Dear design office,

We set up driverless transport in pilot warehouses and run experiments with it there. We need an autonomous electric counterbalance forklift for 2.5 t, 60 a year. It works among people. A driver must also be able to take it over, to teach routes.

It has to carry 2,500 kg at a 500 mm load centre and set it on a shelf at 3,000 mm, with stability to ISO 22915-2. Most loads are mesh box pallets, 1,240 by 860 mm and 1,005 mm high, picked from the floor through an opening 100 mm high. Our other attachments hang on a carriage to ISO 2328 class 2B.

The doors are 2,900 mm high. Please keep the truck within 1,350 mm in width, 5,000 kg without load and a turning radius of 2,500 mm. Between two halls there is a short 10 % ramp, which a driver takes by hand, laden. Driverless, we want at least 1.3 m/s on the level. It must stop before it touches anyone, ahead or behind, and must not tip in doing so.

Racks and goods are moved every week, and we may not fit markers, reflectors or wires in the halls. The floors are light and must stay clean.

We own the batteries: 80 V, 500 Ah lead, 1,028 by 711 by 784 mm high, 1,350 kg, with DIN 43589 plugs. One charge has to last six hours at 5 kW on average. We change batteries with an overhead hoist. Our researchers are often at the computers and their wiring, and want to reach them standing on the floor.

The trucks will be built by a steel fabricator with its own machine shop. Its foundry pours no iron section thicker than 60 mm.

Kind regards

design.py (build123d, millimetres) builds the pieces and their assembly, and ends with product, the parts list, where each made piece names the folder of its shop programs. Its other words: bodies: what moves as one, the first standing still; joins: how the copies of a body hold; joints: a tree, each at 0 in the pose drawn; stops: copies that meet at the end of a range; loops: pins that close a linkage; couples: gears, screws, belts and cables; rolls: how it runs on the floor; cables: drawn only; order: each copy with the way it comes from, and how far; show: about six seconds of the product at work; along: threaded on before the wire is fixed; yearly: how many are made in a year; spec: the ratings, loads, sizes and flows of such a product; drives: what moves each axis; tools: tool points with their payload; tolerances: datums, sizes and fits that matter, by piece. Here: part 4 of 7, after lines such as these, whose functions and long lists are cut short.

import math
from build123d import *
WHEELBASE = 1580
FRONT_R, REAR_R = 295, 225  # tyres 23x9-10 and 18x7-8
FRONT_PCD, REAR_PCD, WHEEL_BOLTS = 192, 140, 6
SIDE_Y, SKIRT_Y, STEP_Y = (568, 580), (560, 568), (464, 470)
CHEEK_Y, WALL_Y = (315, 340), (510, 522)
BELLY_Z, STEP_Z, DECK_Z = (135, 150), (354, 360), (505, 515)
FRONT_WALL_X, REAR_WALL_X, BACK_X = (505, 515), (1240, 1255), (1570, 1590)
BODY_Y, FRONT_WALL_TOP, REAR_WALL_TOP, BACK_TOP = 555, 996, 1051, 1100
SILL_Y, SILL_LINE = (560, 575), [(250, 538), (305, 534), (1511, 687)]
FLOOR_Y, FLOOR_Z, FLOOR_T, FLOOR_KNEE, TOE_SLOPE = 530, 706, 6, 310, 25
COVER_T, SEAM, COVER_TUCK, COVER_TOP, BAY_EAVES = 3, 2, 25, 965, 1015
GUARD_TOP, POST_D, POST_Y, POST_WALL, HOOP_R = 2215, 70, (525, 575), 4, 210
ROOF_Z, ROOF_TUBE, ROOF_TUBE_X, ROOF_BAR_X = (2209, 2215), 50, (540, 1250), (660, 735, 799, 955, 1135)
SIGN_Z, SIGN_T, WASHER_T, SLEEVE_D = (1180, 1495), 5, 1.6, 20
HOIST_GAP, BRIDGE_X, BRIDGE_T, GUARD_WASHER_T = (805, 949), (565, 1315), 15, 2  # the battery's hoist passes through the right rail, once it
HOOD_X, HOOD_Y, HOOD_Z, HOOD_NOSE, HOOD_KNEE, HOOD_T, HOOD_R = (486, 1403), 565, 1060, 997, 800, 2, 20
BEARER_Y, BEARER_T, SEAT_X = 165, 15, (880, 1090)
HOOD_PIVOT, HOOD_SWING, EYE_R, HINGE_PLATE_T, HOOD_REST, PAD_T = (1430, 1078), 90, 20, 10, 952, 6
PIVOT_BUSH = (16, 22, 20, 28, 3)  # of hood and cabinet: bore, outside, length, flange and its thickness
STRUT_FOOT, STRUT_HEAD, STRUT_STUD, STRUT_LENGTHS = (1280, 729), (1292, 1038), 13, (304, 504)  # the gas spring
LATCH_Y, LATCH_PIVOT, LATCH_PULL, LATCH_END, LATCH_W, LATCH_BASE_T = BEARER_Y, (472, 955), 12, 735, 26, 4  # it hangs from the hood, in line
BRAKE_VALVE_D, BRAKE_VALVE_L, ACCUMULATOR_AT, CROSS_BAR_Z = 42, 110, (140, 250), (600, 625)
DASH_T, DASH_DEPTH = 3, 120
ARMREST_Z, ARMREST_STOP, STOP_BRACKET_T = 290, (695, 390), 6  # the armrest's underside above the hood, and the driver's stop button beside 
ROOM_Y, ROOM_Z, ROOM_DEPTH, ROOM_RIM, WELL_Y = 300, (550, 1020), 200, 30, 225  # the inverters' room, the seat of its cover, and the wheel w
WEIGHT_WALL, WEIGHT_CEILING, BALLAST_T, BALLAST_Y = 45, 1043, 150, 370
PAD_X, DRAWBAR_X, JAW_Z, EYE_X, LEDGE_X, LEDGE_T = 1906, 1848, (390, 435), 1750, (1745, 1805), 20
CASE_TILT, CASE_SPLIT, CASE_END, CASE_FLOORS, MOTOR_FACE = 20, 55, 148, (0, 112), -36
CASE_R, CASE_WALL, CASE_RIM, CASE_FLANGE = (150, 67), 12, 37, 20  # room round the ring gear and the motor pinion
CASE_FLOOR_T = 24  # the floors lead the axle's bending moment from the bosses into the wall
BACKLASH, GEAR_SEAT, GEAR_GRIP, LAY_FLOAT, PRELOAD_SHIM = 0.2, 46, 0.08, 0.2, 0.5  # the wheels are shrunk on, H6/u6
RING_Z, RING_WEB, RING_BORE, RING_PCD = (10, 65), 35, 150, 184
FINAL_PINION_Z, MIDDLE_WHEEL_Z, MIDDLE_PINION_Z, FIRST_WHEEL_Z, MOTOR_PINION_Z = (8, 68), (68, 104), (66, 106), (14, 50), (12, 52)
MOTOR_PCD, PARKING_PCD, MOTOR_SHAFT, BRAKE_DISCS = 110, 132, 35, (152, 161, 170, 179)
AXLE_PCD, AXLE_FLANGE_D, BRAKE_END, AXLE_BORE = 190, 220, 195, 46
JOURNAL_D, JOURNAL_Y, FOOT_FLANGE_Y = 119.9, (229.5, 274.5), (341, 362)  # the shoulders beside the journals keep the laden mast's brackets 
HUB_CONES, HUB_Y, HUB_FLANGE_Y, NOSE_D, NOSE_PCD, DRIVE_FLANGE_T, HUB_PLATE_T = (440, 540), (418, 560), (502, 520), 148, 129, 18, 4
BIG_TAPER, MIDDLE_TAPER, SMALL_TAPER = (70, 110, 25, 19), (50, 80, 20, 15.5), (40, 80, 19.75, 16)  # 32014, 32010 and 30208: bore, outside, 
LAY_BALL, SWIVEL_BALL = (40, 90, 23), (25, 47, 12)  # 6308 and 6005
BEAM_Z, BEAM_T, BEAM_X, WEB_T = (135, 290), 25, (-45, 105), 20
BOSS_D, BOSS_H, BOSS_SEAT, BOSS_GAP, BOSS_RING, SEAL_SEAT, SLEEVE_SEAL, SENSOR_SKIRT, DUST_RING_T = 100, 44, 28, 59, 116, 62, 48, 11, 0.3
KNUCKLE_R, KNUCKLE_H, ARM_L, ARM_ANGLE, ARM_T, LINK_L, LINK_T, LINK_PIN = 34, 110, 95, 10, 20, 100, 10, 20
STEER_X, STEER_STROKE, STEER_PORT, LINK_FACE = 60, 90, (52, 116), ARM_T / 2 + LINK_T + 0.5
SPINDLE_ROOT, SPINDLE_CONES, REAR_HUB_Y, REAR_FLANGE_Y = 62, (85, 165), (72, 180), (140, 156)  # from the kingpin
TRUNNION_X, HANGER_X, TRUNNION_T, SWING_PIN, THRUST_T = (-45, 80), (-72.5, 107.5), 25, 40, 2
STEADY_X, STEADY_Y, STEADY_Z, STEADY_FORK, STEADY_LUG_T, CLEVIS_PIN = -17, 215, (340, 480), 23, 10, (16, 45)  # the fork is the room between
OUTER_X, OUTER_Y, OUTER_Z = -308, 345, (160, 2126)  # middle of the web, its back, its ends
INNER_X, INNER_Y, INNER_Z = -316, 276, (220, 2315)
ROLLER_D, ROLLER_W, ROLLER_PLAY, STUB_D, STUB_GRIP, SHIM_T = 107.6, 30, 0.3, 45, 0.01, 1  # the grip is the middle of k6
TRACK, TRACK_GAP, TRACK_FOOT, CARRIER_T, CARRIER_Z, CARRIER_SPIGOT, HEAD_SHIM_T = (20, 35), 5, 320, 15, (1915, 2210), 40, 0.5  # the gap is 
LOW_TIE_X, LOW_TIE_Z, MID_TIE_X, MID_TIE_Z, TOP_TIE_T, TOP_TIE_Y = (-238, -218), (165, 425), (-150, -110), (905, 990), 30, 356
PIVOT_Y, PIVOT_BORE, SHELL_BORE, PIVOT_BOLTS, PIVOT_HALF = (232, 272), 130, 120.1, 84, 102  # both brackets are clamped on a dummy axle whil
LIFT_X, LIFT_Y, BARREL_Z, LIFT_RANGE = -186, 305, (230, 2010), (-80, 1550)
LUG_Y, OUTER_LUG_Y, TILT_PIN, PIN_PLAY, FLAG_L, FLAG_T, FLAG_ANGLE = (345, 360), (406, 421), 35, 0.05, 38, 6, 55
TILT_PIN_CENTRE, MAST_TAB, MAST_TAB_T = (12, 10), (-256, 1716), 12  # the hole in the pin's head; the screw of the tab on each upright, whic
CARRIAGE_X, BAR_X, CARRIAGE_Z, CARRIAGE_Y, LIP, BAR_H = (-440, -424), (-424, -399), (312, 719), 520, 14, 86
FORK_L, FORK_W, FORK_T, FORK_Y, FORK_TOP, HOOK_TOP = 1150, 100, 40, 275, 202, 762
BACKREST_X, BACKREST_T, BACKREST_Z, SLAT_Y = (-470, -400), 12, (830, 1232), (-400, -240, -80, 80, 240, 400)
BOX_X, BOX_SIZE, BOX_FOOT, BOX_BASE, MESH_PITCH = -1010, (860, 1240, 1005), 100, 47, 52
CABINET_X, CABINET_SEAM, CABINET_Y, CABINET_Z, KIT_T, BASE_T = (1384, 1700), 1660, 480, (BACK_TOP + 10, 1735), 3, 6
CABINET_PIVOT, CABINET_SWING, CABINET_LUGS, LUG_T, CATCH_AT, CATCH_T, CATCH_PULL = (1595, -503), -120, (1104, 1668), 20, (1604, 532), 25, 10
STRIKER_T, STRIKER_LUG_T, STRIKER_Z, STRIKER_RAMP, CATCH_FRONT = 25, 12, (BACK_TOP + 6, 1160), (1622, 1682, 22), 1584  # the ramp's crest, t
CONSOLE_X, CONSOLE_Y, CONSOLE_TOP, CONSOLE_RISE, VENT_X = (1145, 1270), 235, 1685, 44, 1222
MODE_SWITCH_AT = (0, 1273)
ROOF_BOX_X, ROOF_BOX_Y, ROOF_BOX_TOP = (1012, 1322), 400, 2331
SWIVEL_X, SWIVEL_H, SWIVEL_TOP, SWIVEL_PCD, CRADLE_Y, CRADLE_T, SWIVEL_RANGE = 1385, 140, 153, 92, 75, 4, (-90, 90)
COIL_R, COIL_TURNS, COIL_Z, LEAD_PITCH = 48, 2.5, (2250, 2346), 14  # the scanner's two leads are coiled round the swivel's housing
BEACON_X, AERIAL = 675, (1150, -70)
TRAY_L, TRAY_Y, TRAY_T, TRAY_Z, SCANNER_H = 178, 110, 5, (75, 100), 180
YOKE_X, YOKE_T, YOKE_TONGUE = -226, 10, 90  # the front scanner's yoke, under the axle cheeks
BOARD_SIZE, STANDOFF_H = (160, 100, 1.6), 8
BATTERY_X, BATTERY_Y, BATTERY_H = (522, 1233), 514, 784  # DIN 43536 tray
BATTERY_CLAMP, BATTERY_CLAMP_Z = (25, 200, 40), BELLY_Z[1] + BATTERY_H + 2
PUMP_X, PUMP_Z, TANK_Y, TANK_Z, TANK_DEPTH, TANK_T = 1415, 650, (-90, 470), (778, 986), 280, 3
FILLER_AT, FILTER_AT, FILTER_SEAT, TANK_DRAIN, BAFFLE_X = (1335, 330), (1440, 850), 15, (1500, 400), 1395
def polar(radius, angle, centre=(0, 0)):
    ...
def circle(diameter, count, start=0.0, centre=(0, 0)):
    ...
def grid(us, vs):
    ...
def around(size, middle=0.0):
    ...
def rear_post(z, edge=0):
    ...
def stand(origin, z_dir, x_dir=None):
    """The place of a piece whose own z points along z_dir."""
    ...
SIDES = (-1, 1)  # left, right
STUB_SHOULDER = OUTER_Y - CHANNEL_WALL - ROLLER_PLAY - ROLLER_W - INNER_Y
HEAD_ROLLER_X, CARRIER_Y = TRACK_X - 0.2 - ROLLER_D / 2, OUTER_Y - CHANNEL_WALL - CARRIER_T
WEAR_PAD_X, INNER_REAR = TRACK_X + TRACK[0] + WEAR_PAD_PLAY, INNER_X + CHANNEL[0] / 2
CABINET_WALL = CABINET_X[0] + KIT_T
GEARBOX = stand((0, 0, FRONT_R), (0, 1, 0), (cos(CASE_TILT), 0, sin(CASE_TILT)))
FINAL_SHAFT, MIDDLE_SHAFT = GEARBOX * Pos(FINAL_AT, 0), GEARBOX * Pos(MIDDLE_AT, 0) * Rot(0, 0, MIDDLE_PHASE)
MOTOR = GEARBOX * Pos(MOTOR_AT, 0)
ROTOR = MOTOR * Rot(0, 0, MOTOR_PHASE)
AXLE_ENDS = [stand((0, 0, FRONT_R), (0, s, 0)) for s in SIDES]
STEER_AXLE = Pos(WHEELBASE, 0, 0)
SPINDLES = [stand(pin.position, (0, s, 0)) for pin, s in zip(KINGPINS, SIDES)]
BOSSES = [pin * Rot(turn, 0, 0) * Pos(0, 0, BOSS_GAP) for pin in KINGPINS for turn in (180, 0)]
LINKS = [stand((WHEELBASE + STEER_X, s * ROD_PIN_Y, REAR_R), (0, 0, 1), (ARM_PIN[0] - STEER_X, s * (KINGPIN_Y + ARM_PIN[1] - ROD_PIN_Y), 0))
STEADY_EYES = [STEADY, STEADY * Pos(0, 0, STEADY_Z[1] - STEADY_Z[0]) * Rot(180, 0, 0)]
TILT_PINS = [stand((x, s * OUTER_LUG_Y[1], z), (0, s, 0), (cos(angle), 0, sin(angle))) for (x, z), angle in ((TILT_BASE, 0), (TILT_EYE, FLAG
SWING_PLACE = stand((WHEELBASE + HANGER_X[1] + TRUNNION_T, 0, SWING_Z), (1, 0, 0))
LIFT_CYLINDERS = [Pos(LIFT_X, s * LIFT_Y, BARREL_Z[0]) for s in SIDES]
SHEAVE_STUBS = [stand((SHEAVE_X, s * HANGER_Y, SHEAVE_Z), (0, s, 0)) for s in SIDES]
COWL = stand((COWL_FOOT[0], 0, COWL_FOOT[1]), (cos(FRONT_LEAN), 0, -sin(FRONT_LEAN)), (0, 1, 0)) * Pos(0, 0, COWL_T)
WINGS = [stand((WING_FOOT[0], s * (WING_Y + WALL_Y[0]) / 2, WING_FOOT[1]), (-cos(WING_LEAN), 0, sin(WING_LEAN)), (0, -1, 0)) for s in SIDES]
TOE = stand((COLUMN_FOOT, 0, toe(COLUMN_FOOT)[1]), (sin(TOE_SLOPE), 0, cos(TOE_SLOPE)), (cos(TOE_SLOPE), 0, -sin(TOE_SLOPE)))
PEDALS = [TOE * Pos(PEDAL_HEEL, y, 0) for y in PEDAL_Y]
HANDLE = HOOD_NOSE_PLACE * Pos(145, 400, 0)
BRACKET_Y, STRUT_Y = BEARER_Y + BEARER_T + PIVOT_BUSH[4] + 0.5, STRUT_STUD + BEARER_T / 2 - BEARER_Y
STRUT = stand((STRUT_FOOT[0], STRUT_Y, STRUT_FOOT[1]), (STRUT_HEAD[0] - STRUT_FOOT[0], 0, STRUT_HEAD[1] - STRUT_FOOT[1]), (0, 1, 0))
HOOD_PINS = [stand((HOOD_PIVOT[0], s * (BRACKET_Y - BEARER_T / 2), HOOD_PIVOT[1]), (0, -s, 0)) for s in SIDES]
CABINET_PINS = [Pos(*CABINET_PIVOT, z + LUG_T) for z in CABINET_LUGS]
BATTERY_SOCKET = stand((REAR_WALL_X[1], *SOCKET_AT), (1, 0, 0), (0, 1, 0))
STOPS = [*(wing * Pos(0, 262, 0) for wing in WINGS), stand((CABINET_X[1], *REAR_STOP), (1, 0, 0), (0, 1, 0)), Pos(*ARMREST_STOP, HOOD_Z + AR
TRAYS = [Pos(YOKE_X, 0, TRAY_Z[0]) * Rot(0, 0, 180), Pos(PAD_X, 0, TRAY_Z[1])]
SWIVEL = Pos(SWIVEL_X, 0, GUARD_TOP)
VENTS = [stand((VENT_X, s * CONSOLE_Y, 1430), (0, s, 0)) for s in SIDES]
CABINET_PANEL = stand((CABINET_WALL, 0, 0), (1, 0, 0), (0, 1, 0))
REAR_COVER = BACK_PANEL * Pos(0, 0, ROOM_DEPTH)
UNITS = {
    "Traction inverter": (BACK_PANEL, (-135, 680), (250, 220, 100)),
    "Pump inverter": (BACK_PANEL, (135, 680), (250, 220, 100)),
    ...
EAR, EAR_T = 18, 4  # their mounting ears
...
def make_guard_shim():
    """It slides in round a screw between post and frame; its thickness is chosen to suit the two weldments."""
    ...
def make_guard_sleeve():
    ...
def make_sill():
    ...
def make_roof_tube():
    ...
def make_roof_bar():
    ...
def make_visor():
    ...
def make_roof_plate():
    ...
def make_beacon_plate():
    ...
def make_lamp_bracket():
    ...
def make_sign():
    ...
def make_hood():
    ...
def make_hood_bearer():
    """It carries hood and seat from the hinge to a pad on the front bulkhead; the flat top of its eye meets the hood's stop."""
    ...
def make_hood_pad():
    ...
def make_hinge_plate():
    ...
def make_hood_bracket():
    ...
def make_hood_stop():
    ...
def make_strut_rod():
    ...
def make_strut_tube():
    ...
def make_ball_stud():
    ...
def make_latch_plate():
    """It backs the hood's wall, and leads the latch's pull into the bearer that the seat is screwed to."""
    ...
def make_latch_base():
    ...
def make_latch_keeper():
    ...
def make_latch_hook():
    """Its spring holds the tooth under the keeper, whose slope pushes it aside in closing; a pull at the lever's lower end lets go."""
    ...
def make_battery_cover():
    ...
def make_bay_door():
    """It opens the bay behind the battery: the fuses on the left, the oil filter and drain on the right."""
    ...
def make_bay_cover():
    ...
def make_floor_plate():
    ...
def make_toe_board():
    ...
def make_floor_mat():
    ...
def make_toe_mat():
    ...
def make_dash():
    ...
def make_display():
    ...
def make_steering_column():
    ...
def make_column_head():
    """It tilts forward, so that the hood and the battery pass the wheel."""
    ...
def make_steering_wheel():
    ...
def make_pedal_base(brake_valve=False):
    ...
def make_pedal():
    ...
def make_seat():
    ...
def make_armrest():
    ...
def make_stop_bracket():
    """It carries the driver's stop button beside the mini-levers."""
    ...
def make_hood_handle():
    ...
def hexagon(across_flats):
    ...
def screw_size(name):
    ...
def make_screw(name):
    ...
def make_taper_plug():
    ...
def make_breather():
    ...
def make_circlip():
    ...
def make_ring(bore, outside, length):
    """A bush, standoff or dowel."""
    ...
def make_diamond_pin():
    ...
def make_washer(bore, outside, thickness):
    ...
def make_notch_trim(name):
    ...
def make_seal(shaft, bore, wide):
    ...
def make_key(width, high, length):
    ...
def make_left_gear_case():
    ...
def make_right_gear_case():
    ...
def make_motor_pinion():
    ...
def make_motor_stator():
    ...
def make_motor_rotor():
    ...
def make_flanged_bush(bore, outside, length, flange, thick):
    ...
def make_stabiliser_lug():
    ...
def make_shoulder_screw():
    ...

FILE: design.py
# The navigation kit
def make_cabinet():
    (front, rear), (low, high) = CABINET_X, CABINET_Z
    with BuildPart() as cabinet:
        slab("z", CABINET_Z, folded([(CABINET_SEAM, CABINET_Y), (front, CABINET_Y), (front, -CABINET_Y), (CABINET_SEAM, -CABINET_Y)], KIT_T, 8))
        wall = (front, CABINET_WALL)
        holes("x", wall, CLINCH[6][0], CONSOLE_HOLES + ears("Industrial PC") + ears("Converter"))
        holes("x", wall, CLINCH[5][0], moved(RAIL_HOLES, RAIL_AT))
        holes("x", wall, CLINCH[4][0], moved(FAN_HOLES, FAN_AT))
        holes("x", wall, 4.2, moved(BOARD_HOLES, BOARD_AT))
        holes("x", wall, 112, [FAN_AT])
        holes("x", wall, GROMMET_D, [PANEL_LEAD])
        left, (x, z) = (-CABINET_Y, KIT_T - CABINET_Y), UNITS["Cabinet connector"][1]
        slab("y", left, oblong(around(36, x), around(80, z), 4), CUT)
        holes("y", left, CLINCH[6][0], ears("Cabinet connector"))
    return cabinet.part


def cabinet_shelf(level, up, thickness, lip, hole):
    """The cabinet's base or top: a plate with a lip at the rear, which the door is screwed to."""
    rear, half = CABINET_X[1] - KIT_T, CABINET_Y - KIT_T
    line = [(CABINET_SEAM - 10, level), (rear, level), (rear, level + up * lip)]
    slab("y", around(2 * half - 50), folded(line[::up], thickness, 1.5 * thickness))
    slab("z", sorted((level, level + up * thickness)), [(CABINET_WALL, -half, 8), (CABINET_SEAM, -half), (CABINET_SEAM, half), (CABINET_WALL, half, 8)])
    holes("x", (rear - thickness, rear), hole, [(y, z) for y, z in DOOR_HOLES if abs(z - level) < lip])


def make_cabinet_base():
    with BuildPart() as base:
        cabinet_shelf(CABINET_Z[0], 1, BASE_T, 52, 6)
    return base.part


def make_cabinet_lug(z):
    """A hinge lug on the left post; the cabinet's wall meets its slanted edge when it stands open."""
    (x, y), post, wall = CABINET_PIVOT, rear_post(z, 1)[0], -CABINET_Y - CABINET_PIVOT[1]
    stop = [polar(along, CABINET_SWING, polar(wall, 90 + CABINET_SWING, CABINET_PIVOT)) for along in (42, 15)]
    corners = [(post - 22, -POST_Y[0]), (post, -POST_Y[0]), (post, stop[0][1]), *stop, (x + EYE_R, y - 8), (x + EYE_R, y + EYE_R, EYE_R), (post - 22, y + EYE_R, 10)]
    return flat("z", (z, z + LUG_T), corners, (12, [CABINET_PIVOT]))


def make_cabinet_ear():
    wall, low = -CABINET_Y - CABINET_PIVOT[1], PIVOT_BUSH[4]
    return flat("z", (low, low + LUG_T), [(-42, wall), (-14, -EYE_R, 16), (14, -EYE_R, 16), (42, wall)], (PIVOT_BUSH[1], [(0, 0)]))


def make_catch_plate():
    """It carries the cabinet's catch, and lies on the striker when the cabinet is shut."""
    (x, y), low = CATCH_AT, STRIKER_Z[1]
    return flat("z", (low, low + CATCH_T), [(CATCH_FRONT, CABINET_Y), (x + 50, CABINET_Y), (x + 20, y + 16, 8), (CATCH_FRONT, y + 16, 3)], (16, [CATCH_AT]))


def make_cabinet_striker():
    """It stands outside the cabinet's sweep, and is set to the hung cabinet. Its ramp lifts the plunger and a cabinet that sags, its lip stops it, and its notch is open to both sides."""
    (x, y), (low, top), (crest, tip, rise) = CATCH_AT, STRIKER_Z, STRIKER_RAMP
    front, floor = CATCH_FRONT - 10, top - CATCH_PULL
    corners = [(front, low), (tip - 36, low, 10), (tip, top - rise - 6), (tip, top - rise), (crest, top, 20), (x + 6, top), (x + 6, floor), (x - 6, floor), (x - 6, top), (CATCH_FRONT, top), (CATCH_FRONT, top + 16), (front, top + 16)]
    return flat("y", around(STRIKER_T, y), corners, (8, STRIKER_HOLES))


def make_striker_lug():
    """It stands on the right post, so that the cabinet hinges and latches on the same weldment."""
    (x, z), face = STRIKER_HOLES[-1], CATCH_AT[1] + STRIKER_T / 2
    return flat("y", (face, face + STRIKER_LUG_T), [rear_post(z - 20, 1), (x + 18, z - 20, 8), (x + 18, z + 20, 8), rear_post(z + 30, 1)], (SETTING_HOLE, STRIKER_HOLES))


def make_catch_body():
    with BuildPart() as body:
        turned(stepped(1 - CATCH_T, (16, 0), (17, 26)))
        slab("z", (0, 8), hexagon(19))
        holes("z", (-CATCH_T, 26), 10.05)
        holes("z", (2, 6 + CATCH_PULL), 13)
    return body.part


def make_catch_pin():
    return lathe_piece(stepped(1 - CATCH_T - CATCH_PULL, (10, 2), (12.8, 6), (10, 27), (22, 34), (31, 48)))


def make_cabinet_top():
    with BuildPart() as top:
        cabinet_shelf(CABINET_Z[1], -1, KIT_T, 34, CLINCH[6][0])
    return top.part


def make_cabinet_door():
    rear, wall = CABINET_X[1], (CABINET_X[1] - KIT_T, CABINET_X[1])
    with BuildPart() as door:
        slab("z", CABINET_Z, folded([(CABINET_SEAM + 2, -CABINET_Y), (rear, -CABINET_Y), (rear, CABINET_Y), (CABINET_SEAM + 2, CABINET_Y)], KIT_T, 14))
        holes("x", wall, 6.6, DOOR_HOLES)
        with Locations(STOPS[2]):
            holes("z", (-KIT_T, 0), CLINCH[4][0], STOP_HOLES)
            holes("z", (-KIT_T, 0), 14)
        holes("x", wall, 22.3, [MODE_SWITCH_AT])
        for k in range(8):  # air inlet
            slab("x", wall, oblong((140, 340), around(8, 1220 + 20 * k), 4), CUT)
    return door.part


def console_plan():
    """The right half of the console's wall, from its front corner to its flange."""
    return [(CONSOLE_X[0], CONSOLE_Y), (CONSOLE_X[1], CONSOLE_Y), (CABINET_X[0] - KIT_T, 425), (CABINET_X[0] - KIT_T, 468)]


def make_console():
    plan = console_plan()
    with BuildPart() as console:
        slab("z", (CABINET_Z[0], CONSOLE_TOP), folded(plan[::-1] + [(x, -y) for x, y in plan], KIT_T, 10))
        for s in SIDES:  # the slanted walls rise toward the cabinet
            knee, rear = (Vector(x, s * y, CONSOLE_TOP) for x, y in plan[1:3])
            along = (rear - knee).normalized()
            rise = Wire.make_polygon([knee + along * 10, rear - along * 10, rear - along * 10 + Vector(0, 0, CONSOLE_RISE)])
            extrude(Face(rise), KIT_T, dir=along.cross(Vector(0, 0, s)))
        holes("x", (CABINET_X[0] - KIT_T, CABINET_X[0]), 6.6, CONSOLE_HOLES)
        for vent in VENTS:
            with Locations(vent):
                holes("z", (-KIT_T, 0), CLINCH[5][0], VENT_HOLES)
                Box(32, 420, 4 * KIT_T, mode=CUT)
    return console.part


def make_console_foot():
    """It stands on the hood under the console, and lifts with the hood."""
    front, rear = CONSOLE_X[0], CONSOLE_X[1] + 6
    with BuildPart() as foot:
        slab("z", (HOOD_Z, CABINET_Z[0] - 3), folded([(rear, CONSOLE_Y), (front, CONSOLE_Y), (front, -CONSOLE_Y), (rear, -CONSOLE_Y)], KIT_T, 10))
        edge_holes(CONSOLE_Y, KIT_T, 6.6, FOOT_TAB_HOLES)
    return foot.part


def make_foot_tab():
    return flat("y", (CONSOLE_Y - KIT_T - 6, CONSOLE_Y - KIT_T), oblong((CONSOLE_X[0] + 15, CONSOLE_X[1] + 6), (HOOD_Z, CABINET_Z[0] - 4)), (6, FOOT_TAB_HOLES))


def make_console_lid():
    (front, half), (knee, _), (rear, wide), _ = console_plan()
    corners = [(front + KIT_T, half - KIT_T, 10), (knee + 1.7, half - KIT_T, 13), (rear - 3, wide - 10.9)]
    return flat("z", (CONSOLE_TOP - KIT_T, CONSOLE_TOP), corners + [(x, -y, *r) for x, y, *r in corners[::-1]], (CLINCH[6][0], ears("Touch panel")), (16, [UNITS["Touch panel"][1]]))


def make_vent_grille():
    with BuildPart() as grille:
        block(around(46), around(476), (0, 6), 5)
        with GridLocations(1, 20, 1, 21):
            Box(32, 10, 20, mode=CUT)
        holes("z", (0, 6), 5.5, VENT_HOLES)
    return grille.part


def make_fan():
    with BuildPart() as fan:
        block(around(120), around(120), (0, 25), 8)
        holes("z", (0, 25), 114)
        rounds("z", (0, 22), 42)
        with PolarLocations(38, 7), Locations(Pos(0, 0, 11) * Rot(35, 0, 0)):
            Box(40, 24, 1.5)
        for span in ((0, 1.5), (23.5, 25)):  # finger guards
            for bore in range(20, 110, 16):
                turned(oblong((bore, bore + 3), span))
            block(around(116), around(3), span)
            block(around(3), around(116), span)
        holes("z", (0, 25), 4.5, FAN_HOLES)
    return fan.part


def make_din_rail():
    with BuildPart() as rail:  # EN 60715, 35 x 7.5
        slab("x", around(RAIL_L), mirrored([(13.5, 0), (13.5, 6.5), (17.5, 6.5), (17.5, 7.5), (12.5, 7.5), (12.5, 1)]))
        holes("z", (0, 1), 5.5, RAIL_HOLES)
    return rail.part


def rail_foot(length):
    slab("x", around(length), mirrored([(17, 4), (17, 6.5), (17.5, 6.5), (17.5, 7.5)]), CUT)

def make_end_clamp():
    with BuildPart() as clamp:
        block(around(10), around(48), (4, 36))
        rail_foot(10)
    return clamp.part


def make_plc():
    with BuildPart() as plc:
        block(around(PLC_L), around(125), (4, 120), 3)
        rail_foot(PLC_L)
        with Locations((0, 0, 120)), GridLocations(40, 1, 6, 1):
            Box(2, 125, 8, mode=CUT)
    return plc.part


def make_interface_board():
    length, width, thick = BOARD_SIZE
    return flat("z", (0, thick), oblong(around(length), around(width), 3), (3.2, BOARD_HOLES))


def make_roof_box():
    (front, rear), half, bend = ROOF_BOX_X, ROOF_BOX_Y, 2 * KIT_T
    with BuildPart() as box:
        slab("y", around(2 * (half - bend - 1)), folded([(front, ROOF_BOX_TOP), (front, GUARD_TOP), (rear, GUARD_TOP), (rear, ROOF_BOX_TOP)], KIT_T, KIT_T))
        slab("x", (front + bend + 1, rear - bend - 1), folded([(-half, ROOF_BOX_TOP), (-half, GUARD_TOP), (half, GUARD_TOP), (half, ROOF_BOX_TOP)], KIT_T, KIT_T))
        floor = (GUARD_TOP, GUARD_TOP + KIT_T)
        holes("z", floor, 6.6, ROOF_BOX_HOLES + ears("WLAN client") + ears("Swivel driver") + ears("Roof terminals"))
        holes("z", floor, HARNESS_D, [HARNESS_LEAD])
        holes("x", ROOF_BOX_X, CLINCH[5][0], ROOF_LID_HOLES)
        holes("x", (front, front + KIT_T), 16.5, SOCKET_HOLES)
        holes("x", (rear - KIT_T, rear), GROMMET_D, SCANNER_LEADS)
    return box.part


def make_roof_lid():
    (front, rear), top = ROOF_BOX_X, ROOF_BOX_TOP + 2 * KIT_T
    with BuildPart() as lid:
        slab("y", around(2 * ROOF_BOX_Y + 4), folded([(rear + KIT_T, top - 26), (rear + KIT_T, top), (front - KIT_T, top), (front - KIT_T, top - 26)], KIT_T, KIT_T))
        holes("x", (front - KIT_T, rear + KIT_T), 5.5, ROOF_LID_HOLES)
        holes("z", (top - KIT_T, top), 8.5, [AERIAL])
    return lid.part


def make_box_socket():
    return lathe_piece(stepped(-10, (16, 0), (24, 8), (18, 30)))


def make_aerial():
    return lathe_piece(stepped(-8, (8, 0), (14, 18), (7, 145)))


def make_swivel_housing():
    outside, wide = SWIVEL_BALL[1:]
    with BuildPart() as housing:
        turned(stepped(0, (110, 10), (72, SWIVEL_H)))
        bored(0, (52, 22), (outside, 30.5 + wide), (42, SWIVEL_H - wide), (outside - 0.02, SWIVEL_H), lead=0.5)
        holes("z", (0, 10), 6.6, SWIVEL_HOLES)
        holes("x", (20, 40), 7, [(0, 15)])  # for the key of the set screw
    return housing.part


def make_swivel_shaft():
    with BuildPart() as shaft:
        turned(stepped(8, (SWIVEL_BALL[0], SWIVEL_H), (30, SWIVEL_H + 2), (70, SWIVEL_TOP), lead=0.5))
        holes("z", (8, 30), 12.05)
        holes("x", (0, 13), 5, [(0, 15)])
        holes("z", (SWIVEL_H + 2, SWIVEL_TOP), 6, CRADLE_HOLES)
    return shaft.part


def make_swivel_spacer():
    return lathe_piece(stepped(30 + SWIVEL_BALL[2], (31, SWIVEL_H - SWIVEL_BALL[2]), lead=0.3, bore=26))


def make_swivel_motor():
    under = ROOF_Z[0] - ROOF_Z[1]
    with BuildPart() as motor:
        turned(stepped(under - 165, (46, under - 140), (56, under - 62), (52, under), (23.8, 0)))
        holes("z", (under - 30, 0), 12.06)
        holes("z", (under - 30, under - 20), 30)
        holes("z", (under - 10, under), 5, SWIVEL_MOTOR_HOLES)
    return motor.part


def make_swivel_output():
    under = ROOF_Z[0] - ROOF_Z[1]
    with BuildPart() as output:
        turned(stepped(under - 29.9, (29, under - 20.1), (12, 27), lead=0.5))
        block((5, 7), around(12), (6, 27), mode=CUT)
    return output.part


def make_cradle_half():
    with BuildPart() as cradle:
        slab("x", around(174), folded([(1, 0), (CRADLE_Y, 0), (CRADLE_Y, 178)], CRADLE_T, 5))
        slab("y", around(200), mirrored([(50, 0), (50, 30, 10), (87, 72, 20), (87, 178, 8)]), KEEP)
        holes("z", (0, CRADLE_T), 6.6, CRADLE_HOLES)
        holes("z", (0, CRADLE_T), 5, grid((-25, 25), around(16, COIL_R)))  # for the ties of the scanner's leads
        holes("y", around(200), 6.6, CHEEK_HOLES)
        slab("y", around(200), oblong(around(4, -16), (30, 166), 2), CUT)
    return cradle.part


def make_navigation_scanner():
    half = CRADLE_Y - CRADLE_T
    with BuildPart() as scanner:
        slab("y", around(2 * half), [(-45, 40), (45, 40), (84, 80), (84, 230, 6), (68, 230, 6), (52, 186), (-80, 186, 8), (-80, 80)])
        with Locations((-40, 0, 206)):
            Cone(40, 28, 40)  # the mirror's window
        rounds("x", (-115, -80), 20, grid((-30, 30), [125]))  # plugs
        edge_holes(half, 12, 6, CHEEK_HOLES)
    return scanner.part


def make_beacon_pole():
    with BuildPart() as pole:
        turned([(10, -10), (16, -10), (16, -5.5), (31, -5.5), (31, 0), (84, 0), (84, 6), (30, 10), (22, 30), (22, 245), (60, 250), (96, 272), (96, 284), (0, 284), (0, 260), (10, 260)])
        holes("z", (0, 12), 6.6, moved(BEACON_HOLES, (-BEACON_X, 0)))
        holes("z", (6, 12), 13, moved(BEACON_HOLES, (-BEACON_X, 0)))
    return pole.part


def make_beacon():
    ribs = [corner for z in range(298, 355, 14) for corner in ((106, z), (110, z + 4), (106, z + 8))]
    return lathe_piece([(0, 284), (108, 284), *ribs, (104, 403, 38), (0, 403)])


def make_stop_box():
    with BuildPart() as box:
        block(around(68), around(68), (0, 53), 7)
        rounds("z", (53, 64), 30)
        rounds("x", around(72), 30, [(0, 18)])  # the bosses of its cable entries
        holes("z", (3, 53), 9, STOP_HOLES)
        holes("z", (0, 3), 4.5, STOP_HOLES)
    return box.part


def make_stop_button():
    return lathe_piece([(0, 64), (22, 64), (22, 73), (40, 75), (40, 92, 8), (0, 92)])


def make_mode_switch():
    """It chooses between driving by hand and driverless."""
    with BuildPart() as switch:
        turned(stepped(-16, (22, 0), (30, 9), (19, 11)))
        block(around(2), around(8), (11, 24))
        slab("x", around(2), oblong(around(24), (22, 42), 7))
    return switch.part


def make_mode_contacts():
    with BuildPart() as contacts:
        rounds("z", (-12, -KIT_T), 29)
        block(around(30), around(40), (-45, -12), 2)
        holes("z", (-18, -KIT_T), 22)
    return contacts.part


def make_scanner_tray():
    with BuildPart() as tray:
        slab("y", around(2 * TRAY_Y - 26), folded([(0, TRAY_T + SCANNER_H), (0, 0), (TRAY_L, 0)], TRAY_T, 6))
        slab("x", (22, TRAY_L), folded([(-TRAY_Y, 36), (-TRAY_Y, 0), (TRAY_Y, 0), (TRAY_Y, 36)], TRAY_T, 6))
        holes("x", (0, TRAY_T), 9, TRAY_HOLES)
        holes("z", (0, TRAY_T), 6.6, SCANNER_HOLES)
    return tray.part


def make_scanner_yoke():
    """It reaches under the drive axle and carries the front scanner level, whatever the mast's tilt."""
    span, (front, rear), inner, outer = (BELLY_Z[1] - YOKE_T, BELLY_Z[1]), (-194, -135), CHEEK_Y[0] - 25, CHEEK_Y[1] + 10
    half = [(outer, front, 30), (outer, 55, 10), (inner, 55, 10), (inner - 20, rear, 40)]
    with BuildPart() as yoke:
        slab("z", span, [(x, y, *r) for y, x, *r in mirrored(half)])
        slab("y", around(2 * YOKE_TONGUE), folded([(YOKE_X, TRAY_Z[0] + TRAY_T + SCANNER_H), (YOKE_X, span[0]), (rear, span[0])], YOKE_T, 2 * YOKE_T))
        holes("z", span, 13.5, YOKE_HOLES)
        holes("x", (YOKE_X, YOKE_X + YOKE_T), 8, moved(TRAY_HOLES, (0, TRAY_Z[0])))
    return yoke.part


def make_scanner_hood():
    top = TRAY_T + SCANNER_H + KIT_T
    with BuildPart() as hood:
        slab("x", (8, TRAY_L + 4), folded([(TRAY_Y, 82), (TRAY_Y, top), (-TRAY_Y, top), (-TRAY_Y, 82)], KIT_T, 4))
        holes("z", (top - KIT_T, top), 6.6, SCANNER_HOLES)
    return hood.part


def make_safety_scanner():
    top = TRAY_T + SCANNER_H
    with BuildPart() as scanner:
        block((14, 150), around(140), (TRAY_T, 34), 20)
        block((14, 150), around(140), (80, top), 20)
        block((14, 34), around(60), (34, 80))
        holes("z", (TRAY_T, TRAY_T + 12), 6, SCANNER_HOLES)
        holes("z", (top - 12, top), 6, SCANNER_HOLES)
    return scanner.part


def make_scanner_window():
    return lathe_piece([(0, 34), (92, 34), (110, 80), (0, 80)])


def make_head_lamp():
    with BuildPart() as lamp:
        slab("y", around(100), [(178, 1928, 8), (240, 1928), (278, 1950, 15), (278, 2012, 15), (240, 2034), (178, 2034, 8)])
        holes("y", around(100), 6, LAMP_HOLES[:2])
    return lamp.part


def make_lamp_lens():
    return flat("x", (172, 178), oblong(around(88), (1938, 2024), 10))


def make_indicator():
    return flat("y", around(70), oblong((200, 258), (1880, 1924), 8), (6, LAMP_HOLES[2:]))


def make_rear_lamp():
    return flat("y", around(70), oblong((1450, 1538), (1800, 2038), 12), (6, REAR_LAMP_HOLES))


def make_rear_lens():
    return flat("x", (1538, 1544), oblong(around(60), (1815, 2023), 8))


# Where the screws go; each place is the middle of the face that the head bears on
def heads(axis, level, centres, way=1, place=Location()):
    return [place * stand(point(axis, level, c), Vector(WAYS[axis]) * way) for c in centres]


def from_both_sides(level, centres, way=1):
    return [head for s in SIDES for head in heads("y", s * level, centres, s * way)]


def on_each(places, axis, level, centres, way=1):
    return [head for place in places for head in heads(axis, level, centres, way, place)]


def unit_place(name):
    return UNITS[name][0] * Pos(*UNITS[name][1])


def unit_screws(*names):
    return [head for name in names for head in heads("z", EAR_T, ears(name, False), place=unit_place(name))]


FLIP = Rot(180, 0, 0)
LAMP_Y = POST_Y[0] - 6
CRADLE = SWIVEL * Pos(0, 0, SWIVEL_TOP)
PUMP = stand((PUMP_X, 0, PUMP_Z), (0, 1, 0))
FILTER = stand((FILTER_AT[0], TANK_Y[1] + FILTER_SEAT, FILTER_AT[1]), (0, 1, 0))
SCREWS = {
    "Motor screw, thread lock": ("ISO4762 M12x40", heads("z", -13, MOTOR_HOLES, place=MOTOR)),
    "Ring gear screw, thread lock": ("ISO4762 M12x40", heads("z", RING_WEB - 15, circle(RING_PCD, 8), -1, GEARBOX)),
    "Gear case screw": ("ISO4762 M12x40", heads("z", CASE_SPLIT + CASE_FLANGE, CASE_HOLES, place=GEARBOX)),
    "Parking brake screw": ("ISO4762 M8x90", heads("z", CASE_END + 76, PARKING_HOLES, place=MOTOR)),
    "Axle tube screw": ("ISO4762 M12x90", on_each(AXLE_ENDS, "z", BRAKE_END + 20, AXLE_HOLES)),
    "Axle bolt": ("ISO4017 M16x45", from_both_sides(FOOT_FLANGE_Y[1], FOOT_HOLES)),
    "Drive flange bolt, thread lock": ("ISO4017 M10x40", on_each(AXLE_ENDS, "z", HUB_Y[1] + DRIVE_FLANGE_T + HUB_PLATE_T, circle(NOSE_PCD, 8, 22.5))),
    "Drive wheel bolt": ("ISO4017 M16x30", on_each(AXLE_ENDS, "z", HUB_FLANGE_Y[1] + 12, circle(FRONT_PCD, WHEEL_BOLTS))),
    "Steer wheel bolt": ("ISO4017 M12x25", on_each(SPINDLES, "z", REAR_FLANGE_Y[1] + 10, circle(REAR_PCD, WHEEL_BOLTS))),
    "Steer cylinder screw": ("ISO4762 M12x40", heads("x", -WEB_T / 2, STEER_FEET, -1, STEER_AXLE)),
    "Sensor set screw, thread lock": ("ISO4026 M5x6", [head for s in SIDES for head in on_each(BOSSES[1::2], "x", s * (BOSS_D / 2 + 6), [(0, BOSS_H - SENSOR_SKIRT / 2)], s)]),
    "Flag screw, thread lock": ("ISO4762 M8x20", on_each([*TILT_PINS, SWING_PLACE], "z", FLAG_T, [(FLAG_L, 0)])),
    "Pivot cap screw": ("ISO4762 M16x70", heads("x", 45, grid([s * sum(PIVOT_Y) / 2 for s in SIDES], around(2 * PIVOT_BOLTS, FRONT_R)))),
    "Mast blanking screw": ("ISO7380 M8x10", from_both_sides(LUG_Y[1], ARM_PLUGS) + from_both_sides(TOP_TIE_Y + 10, HEAD_PLUGS) + from_both_sides(OUTER_Y, moved(GREASE_HOLES, (OUTER_X, 0)))
                            + from_both_sides(OUTER_Y + MAST_TAB_T, [MAST_TAB])),
    "Carrier screw, thread lock": ("ISO7380 M10x35", from_both_sides(OUTER_Y + 8, CARRIER_HOLES)),
    "Bracket bolt, thread lock": ("ISO4017 M8x40", from_both_sides(CARRIER_Y + CARRIER_T + SETTING_WASHER_T, WEAR_PAD_HOLES) + heads("y", CATCH_AT[1] + STRIKER_T / 2 + STRIKER_LUG_T + SETTING_WASHER_T, STRIKER_HOLES)
                                  + heads("z", CROSS_BAR_Z[1], moved(ACCUMULATOR_HOLES, ACCUMULATOR_AT))),
    "Carriage stop screw, thread lock": ("ISO10642 M12x40", heads("x", INNER_REAR - 0.1, mirrored(CARRIAGE_STOP_HOLES))),
    "Barrel screw": ("ISO4762 M12x45", on_each(LIFT_CYLINDERS, "z", -25, [(0, 0)], -1)),
    "Rod screw, thread lock": ("ISO4017 M12x50", heads("z", INNER_Z[1] + TOP_TIE_T, grid([LIFT_X], (-LIFT_Y, LIFT_Y)))),
    "Sheave bolt, thread lock": ("ISO4017 M10x25", on_each(SHEAVE_STUBS, "z", STUB_SHOULDER + ROLLER_W + 5, [(0, 0)])),
    "Backrest bolt": ("ISO4017 M12x35", from_both_sides(CARRIAGE_Y + BACKREST_T, BACKREST_HOLES)),
    "Counterweight bolt": ("ISO4762 M20x60", heads("x", BACK_X[0], WEIGHT_HOLES + BALLAST_HOLES, -1)),
    "Ledge bolt": ("ISO4762 M20x50", heads("z", DECK_Z[0] - LEDGE_T, LEDGE_HOLES, -1)),
    "Rear cover screw, thread lock": ("ISO7380 M8x16", heads("z", COVER_T, REAR_COVER_HOLES, place=REAR_COVER)),
    "Pump motor bolt": ("ISO4017 M10x25", heads("z", DECK_Z[1] + 14, PUMP_FEET)),
    "Pump screw": ("ISO4762 M10x30", heads("z", 174, PUMP_HOLES, place=PUMP)),
    "Steering pump screw": ("ISO4762 M8x16", heads("z", DECK_Z[1] + 8, STEER_PUMP_FEET)),
    "Tank screw, thread lock": ("ISO4762 M8x20", heads("x", REAR_WALL_X[1] + 6, TANK_HOLES)),
    "Filler screw": ("ISO7380 M6x12", heads("z", TANK_Z[1] + 6, moved(FILLER_HOLES, FILLER_AT))),
    "Filter screw": ("ISO4762 M6x14", heads("z", 6, FILTER_HOLES, place=FILTER)),
    "Module screw, thread lock": ("ISO7380 M6x12", unit_screws("Front module", "Safety distributor", "Industrial PC", "Converter", "Cabinet connector", "Touch panel", "Tilt sensor", "Height encoder")),
    "Valve screw": ("ISO4762 M8x20", heads("x", FRONT_WALL_X[0] - 12, VALVE_HOLES, -1)),
    "Inverter screw, thread lock": ("ISO7380 M6x16", unit_screws("Traction inverter", "Pump inverter", "Main controller", "Horn", "Contactor panel", "Terminal box", "Steering pump controller")),
    "Hinge bolt, thread lock": ("ISO4017 M10x25", heads("x", BACK_X[0] - HINGE_PLATE_T, HINGE_HOLES, -1)),
    "Latch screw, thread lock": ("ISO7380 M8x16", heads("x", HOOD_X[0] - LATCH_BASE_T, LATCH_HOLES, -1) + heads("x", FRONT_WALL_X[0] - LATCH_BASE_T, KEEPER_HOLES, -1)),
    "Battery clamp bolt": ("ISO4017 M10x35", heads("x", FRONT_WALL_X[1] + BATTERY_CLAMP[0], BATTERY_CLAMP_HOLES) + heads("x", REAR_WALL_X[0] - BATTERY_CLAMP[0], BATTERY_CLAMP_HOLES, -1)),
    "Socket screw, thread lock": ("ISO7380 M6x16", heads("z", 5, BATTERY_SOCKET_HOLES, place=BATTERY_SOCKET) + heads("z", HOOD_Z + ARMREST_Z - STOP_BRACKET_T, STOP_BRACKET_HOLES, -1)),
    "Cover screw": ("ISO7380 M6x12", from_both_sides(BODY_Y + COVER_T, COVER_HOLES + BAY_DOOR_HOLES)),
    "Bay cover screw, thread lock": ("ISO7380 M6x12", heads("z", REAR_WALL_TOP + COVER_T, BAY_HOLES)),
    "Floor screw": ("ISO7380 M6x16", heads("z", FLOOR_Z, FLOOR_HOLES) + heads("z", 0, TOE_HOLES, place=TOE)),
    "Frame blanking screw": ("ISO7380 M8x10", from_both_sides(SKIRT_Y[1], SKIRT_PLUGS) + from_both_sides(SILL_Y[1], SILL_PLUGS) + heads("z", STEP_Z[1], [(x, s * y) for s in SIDES for x, y in TREAD_PLUGS])),
    "Pedal screw, thread lock": ("ISO7380 M6x12", on_each(PEDALS, "z", 5, PEDAL_HOLES)),
    "Column screw": ("ISO4762 M8x30", heads("z", 10, COLUMN_HOLES, place=TOE)),
    "Dash screw": ("ISO7380 M6x12", heads("z", DASH_T + WASHER_T, DASH_HOLES, place=COWL)),
    "Display screw": ("ISO7380 M6x14", heads("z", DASH_DEPTH - DASH_T - WASHER_T, DISPLAY_HOLES, -1, COWL)),
    "Handle screw, thread lock": ("ISO7380 M6x12", heads("z", -HOOD_T, HANDLE_HOLES, -1, HANDLE)),
    "Seat screw, thread lock": ("ISO4762 M8x25", heads("z", HOOD_Z + 6, SEAT_HOLES) + heads("y", 248, grid((900, 1000), [HOOD_Z + 115]))),
    "Guard screw": ("ISO7380 M10x65", from_both_sides(POST_Y[1] + GUARD_WASHER_T, FRONT_POST_HOLES + REAR_POST_HOLES)),
    "Bridge screw": ("ISO4762 M10x65", heads("y", POST_Y[0] - GUARD_WASHER_T, BRIDGE_HOLES, -1)),
    "Sign screw": ("ISO7380 M6x65", from_both_sides(POST_Y[1] + SIGN_T + WASHER_T, SIGN_HOLES)),
    "Lamp screw": ("ISO7380 M6x16", from_both_sides(POST_Y[0], LAMP_HOLES)),
    "Rear lamp screw": ("ISO7380 M6x65", from_both_sides(POST_Y[1], REAR_LAMP_HOLES)),
    "Door screw, thread lock": ("ISO7380 M6x10", heads("x", CABINET_X[1], DOOR_HOLES)),
    "Console screw, thread lock": ("ISO7380 M6x10", heads("x", CABINET_X[0] - KIT_T, CONSOLE_HOLES, -1) + from_both_sides(CONSOLE_Y, FOOT_TAB_HOLES)),
    "Rail screw, thread lock": ("ISO7380 M5x6", heads("z", 1, moved(RAIL_HOLES, RAIL_AT), place=CABINET_PANEL)),
    "Fan screw": ("ISO4762 M4x30", heads("z", 25, moved(FAN_HOLES, FAN_AT), place=CABINET_PANEL) + heads("z", -25, moved(FAN_HOLES, REAR_FAN_AT), -1, REAR_COVER)),
    "Board screw": ("ISO4762 M3x8", heads("z", STANDOFF_H + BOARD_SIZE[2], moved(BOARD_HOLES, BOARD_AT), place=CABINET_PANEL)),
    "Vent screw": ("ISO7380 M5x12", on_each(VENTS, "z", 6, VENT_HOLES)),
    "Stop screw": ("ISO4762 M4x8", on_each(STOPS, "z", 3, STOP_HOLES)),
    "Roof box screw, thread lock": ("ISO7380 M6x10", heads("z", GUARD_TOP + KIT_T, ROOF_BOX_HOLES)),
    "Roof unit screw": ("ISO7380 M6x14", unit_screws("WLAN client", "Swivel driver", "Roof terminals")),
    "Roof lid screw, thread lock": ("ISO7380 M5x8", heads("x", ROOF_BOX_X[0] - KIT_T, ROOF_LID_HOLES, -1) + heads("x", ROOF_BOX_X[1] + KIT_T, ROOF_LID_HOLES)),
    "Beacon screw": ("ISO4762 M6x12", heads("z", GUARD_TOP + 6, BEACON_HOLES)),
    "Swivel motor screw": ("ISO4762 M5x14", heads("z", 0, SWIVEL_MOTOR_HOLES, place=SWIVEL)),
    "Swivel housing screw": ("ISO4762 M6x16", heads("z", 10, SWIVEL_HOLES, place=SWIVEL)),
    "Swivel set screw, thread lock": ("ISO4026 M5x8", heads("x", 13, [(0, 15)], place=SWIVEL)),
    "Cradle screw, thread lock": ("ISO4762 M6x14", heads("z", CRADLE_T, CRADLE_HOLES, place=CRADLE)),
    "Tray screw, thread lock": ("ISO7380 M8x16", on_each(TRAYS, "x", TRAY_T, TRAY_HOLES)),
    "Yoke bolt, thread lock": ("ISO4017 M12x30", heads("z", BELLY_Z[1] - YOKE_T, YOKE_HOLES, -1)),
    "Scanner screw, thread lock": ("ISO7380 M6x12", on_each(TRAYS, "z", 0, SCANNER_HOLES, -1) + heads("z", TRAY_T + SCANNER_H + KIT_T, SCANNER_HOLES, place=TRAYS[1])
                                   + [CRADLE * head for head in from_both_sides(CRADLE_Y, CHEEK_HOLES)]),
}

# Sheet of 3 mm is too thin to tap: its self-clinching nuts by thread, each as the sheet and its place
CLINCH_NUTS = {thread: [] for thread in CLINCH}
for sheet, name, grip, which in (
    ("Cabinet-1", "Console screw, thread lock", KIT_T, slice(4)),
    ("Cabinet-1", "Module screw, thread lock", EAR_T, slice(4, 10)),
    ("Cabinet-1", "Rail screw, thread lock", 1, slice(None)),
    ("Cabinet-1", "Fan screw", 25, slice(4)),
    ("Rear cover-1", "Fan screw", 25, slice(4, None)),
    ("Cabinet top-1", "Door screw, thread lock", KIT_T, slice(1, None, 2)),
    ("Cabinet door-1", "Stop screw", 3, slice(4, 6)),
    ("Console-1", "Vent screw", 6, slice(None)),
    ("Console lid-1", "Module screw, thread lock", EAR_T, slice(10, 12)),
    ("Roof box-1", "Roof lid screw, thread lock", KIT_T, slice(None)),
):
    CLINCH_NUTS[screw_size(SCREWS[name][0])[1]] += [(sheet, head * Pos(0, 0, -grip - KIT_T) * FLIP) for head in SCREWS[name][1][which]]
LINK_PINS = [link * Pos(x, 0, 0) for link in LINKS for x in (0, LINK_L)]
ROLL_PINS = [pin * stand((0, s * 15, -LINK_FACE - 2.6), (0, -s, 0)) for pin, s in zip(LINK_PINS, (-1, -1, 1, 1))]


def screws(name):
    size, places = SCREWS[name]
    return at(places, make_screw(size))


def at(places, piece):
    return [place * piece for place in places]


def shifted(places, z, turn=Location()):
    return [place * Pos(0, 0, z) * turn for place in places]


def pair(piece, *more):
    """The left and the right copy of a piece that is drawn on the right; more: further shifts across."""
    box = piece.bounding_box()
    return [Pos(0, y, 0) * piece for shift in (0, *more) for y in (-round(box.min.Y + box.max.Y, 2) - shift, shift)]


def notch_trims(name):
    wall, root, span = NOTCHES[name]
    return at([Pos(sum(wall) / 2, 0, sum(span) / 2) * turn for turn in (FLIP, Location())], make_notch_trim(name))


def across(y, x=0, z=0):
    return [Pos(x, s * y, z) for s in SIDES]


if __name__ == "__main__":
    differential_bearings = shifted(AXLE_ENDS, CASE_END - 10, FLIP)
    hub_bearings = shifted(AXLE_ENDS, HUB_CONES[0] + BIG_TAPER[2], FLIP) + shifted(AXLE_ENDS, HUB_CONES[1] - BIG_TAPER[2])
    inner_hub_bearings, outer_hub_bearings = shifted(SPINDLES, SPINDLE_CONES[0] + MIDDLE_TAPER[2], FLIP), shifted(SPINDLES, SPINDLE_CONES[1] - SMALL_TAPER[2])
    trunnions = [Pos(WHEELBASE + TRUNNION_X[0], 0, 0), Pos(WHEELBASE + TRUNNION_X[1] + TRUNNION_T, 0, 0) * Rot(0, 0, 180)]
    lay_bearings = shifted([FINAL_SHAFT, MIDDLE_SHAFT], CASE_FLOORS[0] - LAY_BALL[2]) + shifted([FINAL_SHAFT, MIDDLE_SHAFT], CASE_FLOORS[1])
    swivel_bearings = [SWIVEL * Pos(0, 0, z) for z in (30, SWIVEL_H - SWIVEL_BALL[2])]
    gear_keys = [FINAL_SHAFT * Pos(GEAR_SEAT / 2 - 5.5, 0, sum(MIDDLE_WHEEL_Z) / 2 + 2), MIDDLE_SHAFT * Pos(GEAR_SEAT / 2 - 5.5, 0, sum(FIRST_WHEEL_Z) / 2 - 2)]
    dowels = [GEARBOX * stand((*centre, CASE_SPLIT - 15), (0, 0, 1), Vector(CASE_DOWELS[1]) - Vector(CASE_DOWELS[0])) for centre in CASE_DOWELS]
    washers = shifted([place for name in ("Dash screw", "Display screw", "Sign screw") for place in SCREWS[name][1]], -WASHER_T)
    grommets = [CABINET_PANEL * Pos(*PANEL_LEAD), *heads("x", ROOF_BOX_X[1], SCANNER_LEADS), REAR_COVER * Pos(*REAR_LEAD, COVER_T)]
    box = Pos(BOX_X, 0, FORK_TOP)
    guard_seats = shifted(SCREWS["Guard screw"][1] + SCREWS["Bridge screw"][1], -GUARD_WASHER_T)
    assembly = Compound(children=[
        make_belly_plate(),  # Belly plate-1

        make_front_bulkhead(),  # Front bulkhead-1
        make_rear_bulkhead(),  # Rear bulkhead-1
        *pair(make_side_plate()),  # Side plate
        *pair(make_axle_cheek()),  # Axle cheek
        make_cross_bar(),  # Cross bar-1
        *pair(make_column_post()),  # Column post
        *pair(make_battery_stop()),  # Battery stop
        *at([Pos(sum(BATTERY_X) / 2, 0, 0) * Rot(0, 0, turn) for turn in (180, 0)], make_battery_guide()),  # Battery guide
        *pair(make_lug_gusset()),  # Lug gusset
        *pair(make_fender()),  # Fender
        *pair(make_fender_skirt()),  # Fender skirt
        *pair(make_step_tread()),  # Step tread
        *pair(make_step_back()),  # Step back
        *pair(make_tilt_lug(), OUTER_LUG_Y[0] - LUG_Y[0]),  # Tilt lug
        *pair(make_cowl_cheek()),  # Cowl cheek
        COWL * make_cowl_plate(),  # Cowl plate-1
        *at(WINGS, make_cowl_wing()),  # Cowl wing
        make_deck(),  # Deck-1
        make_back_plate(),  # Back plate-1
        *pair(make_post_plate()),  # Post plate
        make_strut_lug(),  # Strut lug-1
        *pair(make_door_tab()),  # Door tab
        *pair(make_tail_rail()),  # Tail rail
        make_weight_ledge(),  # Weight ledge-1
        *at([Pos(WHEELBASE + x, 0, 0) for x in HANGER_X], make_axle_hanger()),  # Axle hanger
        *at([eye * Pos(x, 0, 0) for eye in STEADY_EYES for x in around(STEADY_FORK + STEADY_LUG_T)], make_stabiliser_lug()),  # Stabiliser lug
        Pos(BACK_X[1], 0, 0) * make_counterweight(),  # Counterweight-1
        *at([Pos(BACK_X[1] + BALLAST_T / 2, 0, 0) * Rot(Z=turn) for turn in (180, 0)], make_ballast()),  # Ballast
        Pos(DRAWBAR_X, 0, ROOM_Z[0]) * make_drawbar_pin(),  # Drawbar pin-1
        REAR_COVER * make_rear_cover(),  # Rear cover-1
        REAR_COVER * Pos(*REAR_FAN_AT) * FLIP * make_fan(),  # Inverter fan-1

        Pos(0, -sum(POST_Y), 0) * make_guard_hoop(),  # Guard hoop-1
        make_front_guard_leg(),  # Front guard leg-1
        make_rear_guard_leg(),  # Rear guard leg-1
        make_bridge_tube(),  # Bridge tube-1
        make_bridge_plate(),  # Bridge plate-1
        *at(guard_seats, make_guard_sleeve()),  # Guard sleeve
        *at(guard_seats, make_washer(10.5, 20, GUARD_WASHER_T)),  # Guard washer
        *at(from_both_sides(WALL_Y[1], FRONT_POST_HOLES + REAR_POST_HOLES), make_guard_shim()),  # Guard shim
        *pair(make_sill()),  # Sill
        *at([Pos(x, 0, ROOF_Z[0]) for x in ROOF_TUBE_X], make_roof_tube()),  # Roof tube
        *at([Pos(x, 0, ROOF_Z[0]) for x in ROOF_BAR_X], make_roof_bar()),  # Roof bar
        make_visor(),  # Visor-1
        make_roof_plate(),  # Roof plate-1
        make_beacon_plate(),  # Beacon plate-1
        *pair(make_lamp_bracket()),  # Lamp bracket
        make_cabinet_lug(CABINET_LUGS[0]),  # Lower cabinet lug-1
        make_cabinet_lug(CABINET_LUGS[1]),  # Upper cabinet lug-1
        *pair(make_sign()),  # Sign
        *at(across(LAMP_Y - 50), make_head_lamp()),  # Head lamp
        *at(across(LAMP_Y - 50), make_lamp_lens()),  # Head lamp lens
        *at(across(LAMP_Y - 35), make_indicator()),  # Indicator
        *at(across(POST_Y[0] - 35), make_rear_lamp()),  # Rear lamp
        *at(across(POST_Y[0] - 35), make_rear_lens()),  # Rear lamp lens

        make_hood(),  # Hood-1
        HANDLE * make_hood_handle(),  # Hood handle-1
        *at(across(BEARER_Y), make_hood_bearer()),  # Hood bearer
        *at(across(BEARER_Y), make_hood_pad()),  # Hood pad
        make_hinge_plate(),  # Hinge plate-1
        *at(across(BRACKET_Y), make_hood_bracket()),  # Hood bracket
        make_hood_stop(),  # Hood stop-1
        *at(shifted(HOOD_PINS, PIVOT_BUSH[4] + 0.5) + shifted(CABINET_PINS, PIVOT_BUSH[4]), make_flanged_bush(*PIVOT_BUSH)),  # Pivot bush
        *at(HOOD_PINS + CABINET_PINS, make_shoulder_screw()),  # Pivot shoulder screw
        STRUT * make_strut_rod(),  # Gas spring rod-1
        STRUT * make_strut_tube(),  # Gas spring tube-1
        *at(heads("y", STRUT_Y - STRUT_STUD, [STRUT_FOOT, STRUT_HEAD]), make_ball_stud()),  # Gas spring stud
        make_latch_plate(),  # Latch plate-1
        make_latch_keeper(),  # Latch keeper-1
        make_latch_base(),  # Hood latch-1
        make_latch_hook(),  # Hood latch hook-1
        make_console_foot(),  # Console foot-1
        *pair(make_foot_tab()),  # Foot tab
        *pair(make_battery_cover()),  # Battery cover
        make_bay_cover(),  # Bay cover-1
        *pair(make_bay_door()),  # Bay door
        make_floor_plate(),  # Floor plate-1
        TOE * make_toe_board(),  # Toe board-1
        make_floor_mat(),  # Floor mat-1
        TOE * make_toe_mat(),  # Toe mat-1
        COWL * make_dash(),  # Dash-1
        COWL * make_display(),  # Display-1
        TOE * make_steering_column(),  # Steering column-1
        TOE * make_column_head(),  # Column head-1
        TOE * make_steering_wheel(),  # Steering wheel-1
        PEDALS[0] * make_pedal_base(brake_valve=True),  # Brake valve-1
        PEDALS[0] * make_pedal(),  # Brake pedal-1
        PEDALS[1] * make_pedal_base(),  # Pedal base-1
        PEDALS[1] * make_pedal(),  # Pedal-1
        Pos(0, 0, HOOD_Z) * make_seat(),  # Seat-1
        Pos(0, 0, HOOD_Z) * make_armrest(),  # Armrest-1
        make_stop_bracket(),  # Stop bracket-1

        GEARBOX * make_left_gear_case(),  # Left gear case-1
        GEARBOX * make_right_gear_case(),  # Right gear case-1
        dowels[0] * make_ring(0, 10, 30),  # Case dowel-1
        dowels[1] * make_diamond_pin(),  # Case diamond pin-1
        *at([GEARBOX * Pos(*LEVEL_PLUG, CASE_END), GEARBOX * Pos(*DRAIN_PLUG, CASE_FLOORS[1] + CASE_FLOOR_T), Pos(*TANK_DRAIN, TANK_Z[0] - 12) * FLIP], make_taper_plug()),  # Oil plug
        GEARBOX * Pos(*BREATHER, CASE_END) * make_breather(),  # Breather-1
        MOTOR * make_motor_stator(),  # Traction motor stator-1
        ROTOR * make_motor_rotor(),  # Traction motor rotor-1
        ROTOR * make_motor_pinion(),  # Motor pinion-1
        ROTOR * Pos(MOTOR_SHAFT / 2 - 5, 0, sum(MOTOR_PINION_Z) / 2) * make_key(10, 8, 32),  # Pinion key-1
        ROTOR * Pos(0, 0, MOTOR_PINION_Z[1] + 0.05) * make_circlip(),  # Pinion circlip-1
        ROTOR * Pos(11, 0, CASE_END + 22) * make_key(8, 7, 32),  # Brake key-1
        MOTOR * Pos(0, 0, CASE_END - 1) * FLIP * make_seal(30, 47, 7),  # Motor shaft seal-1
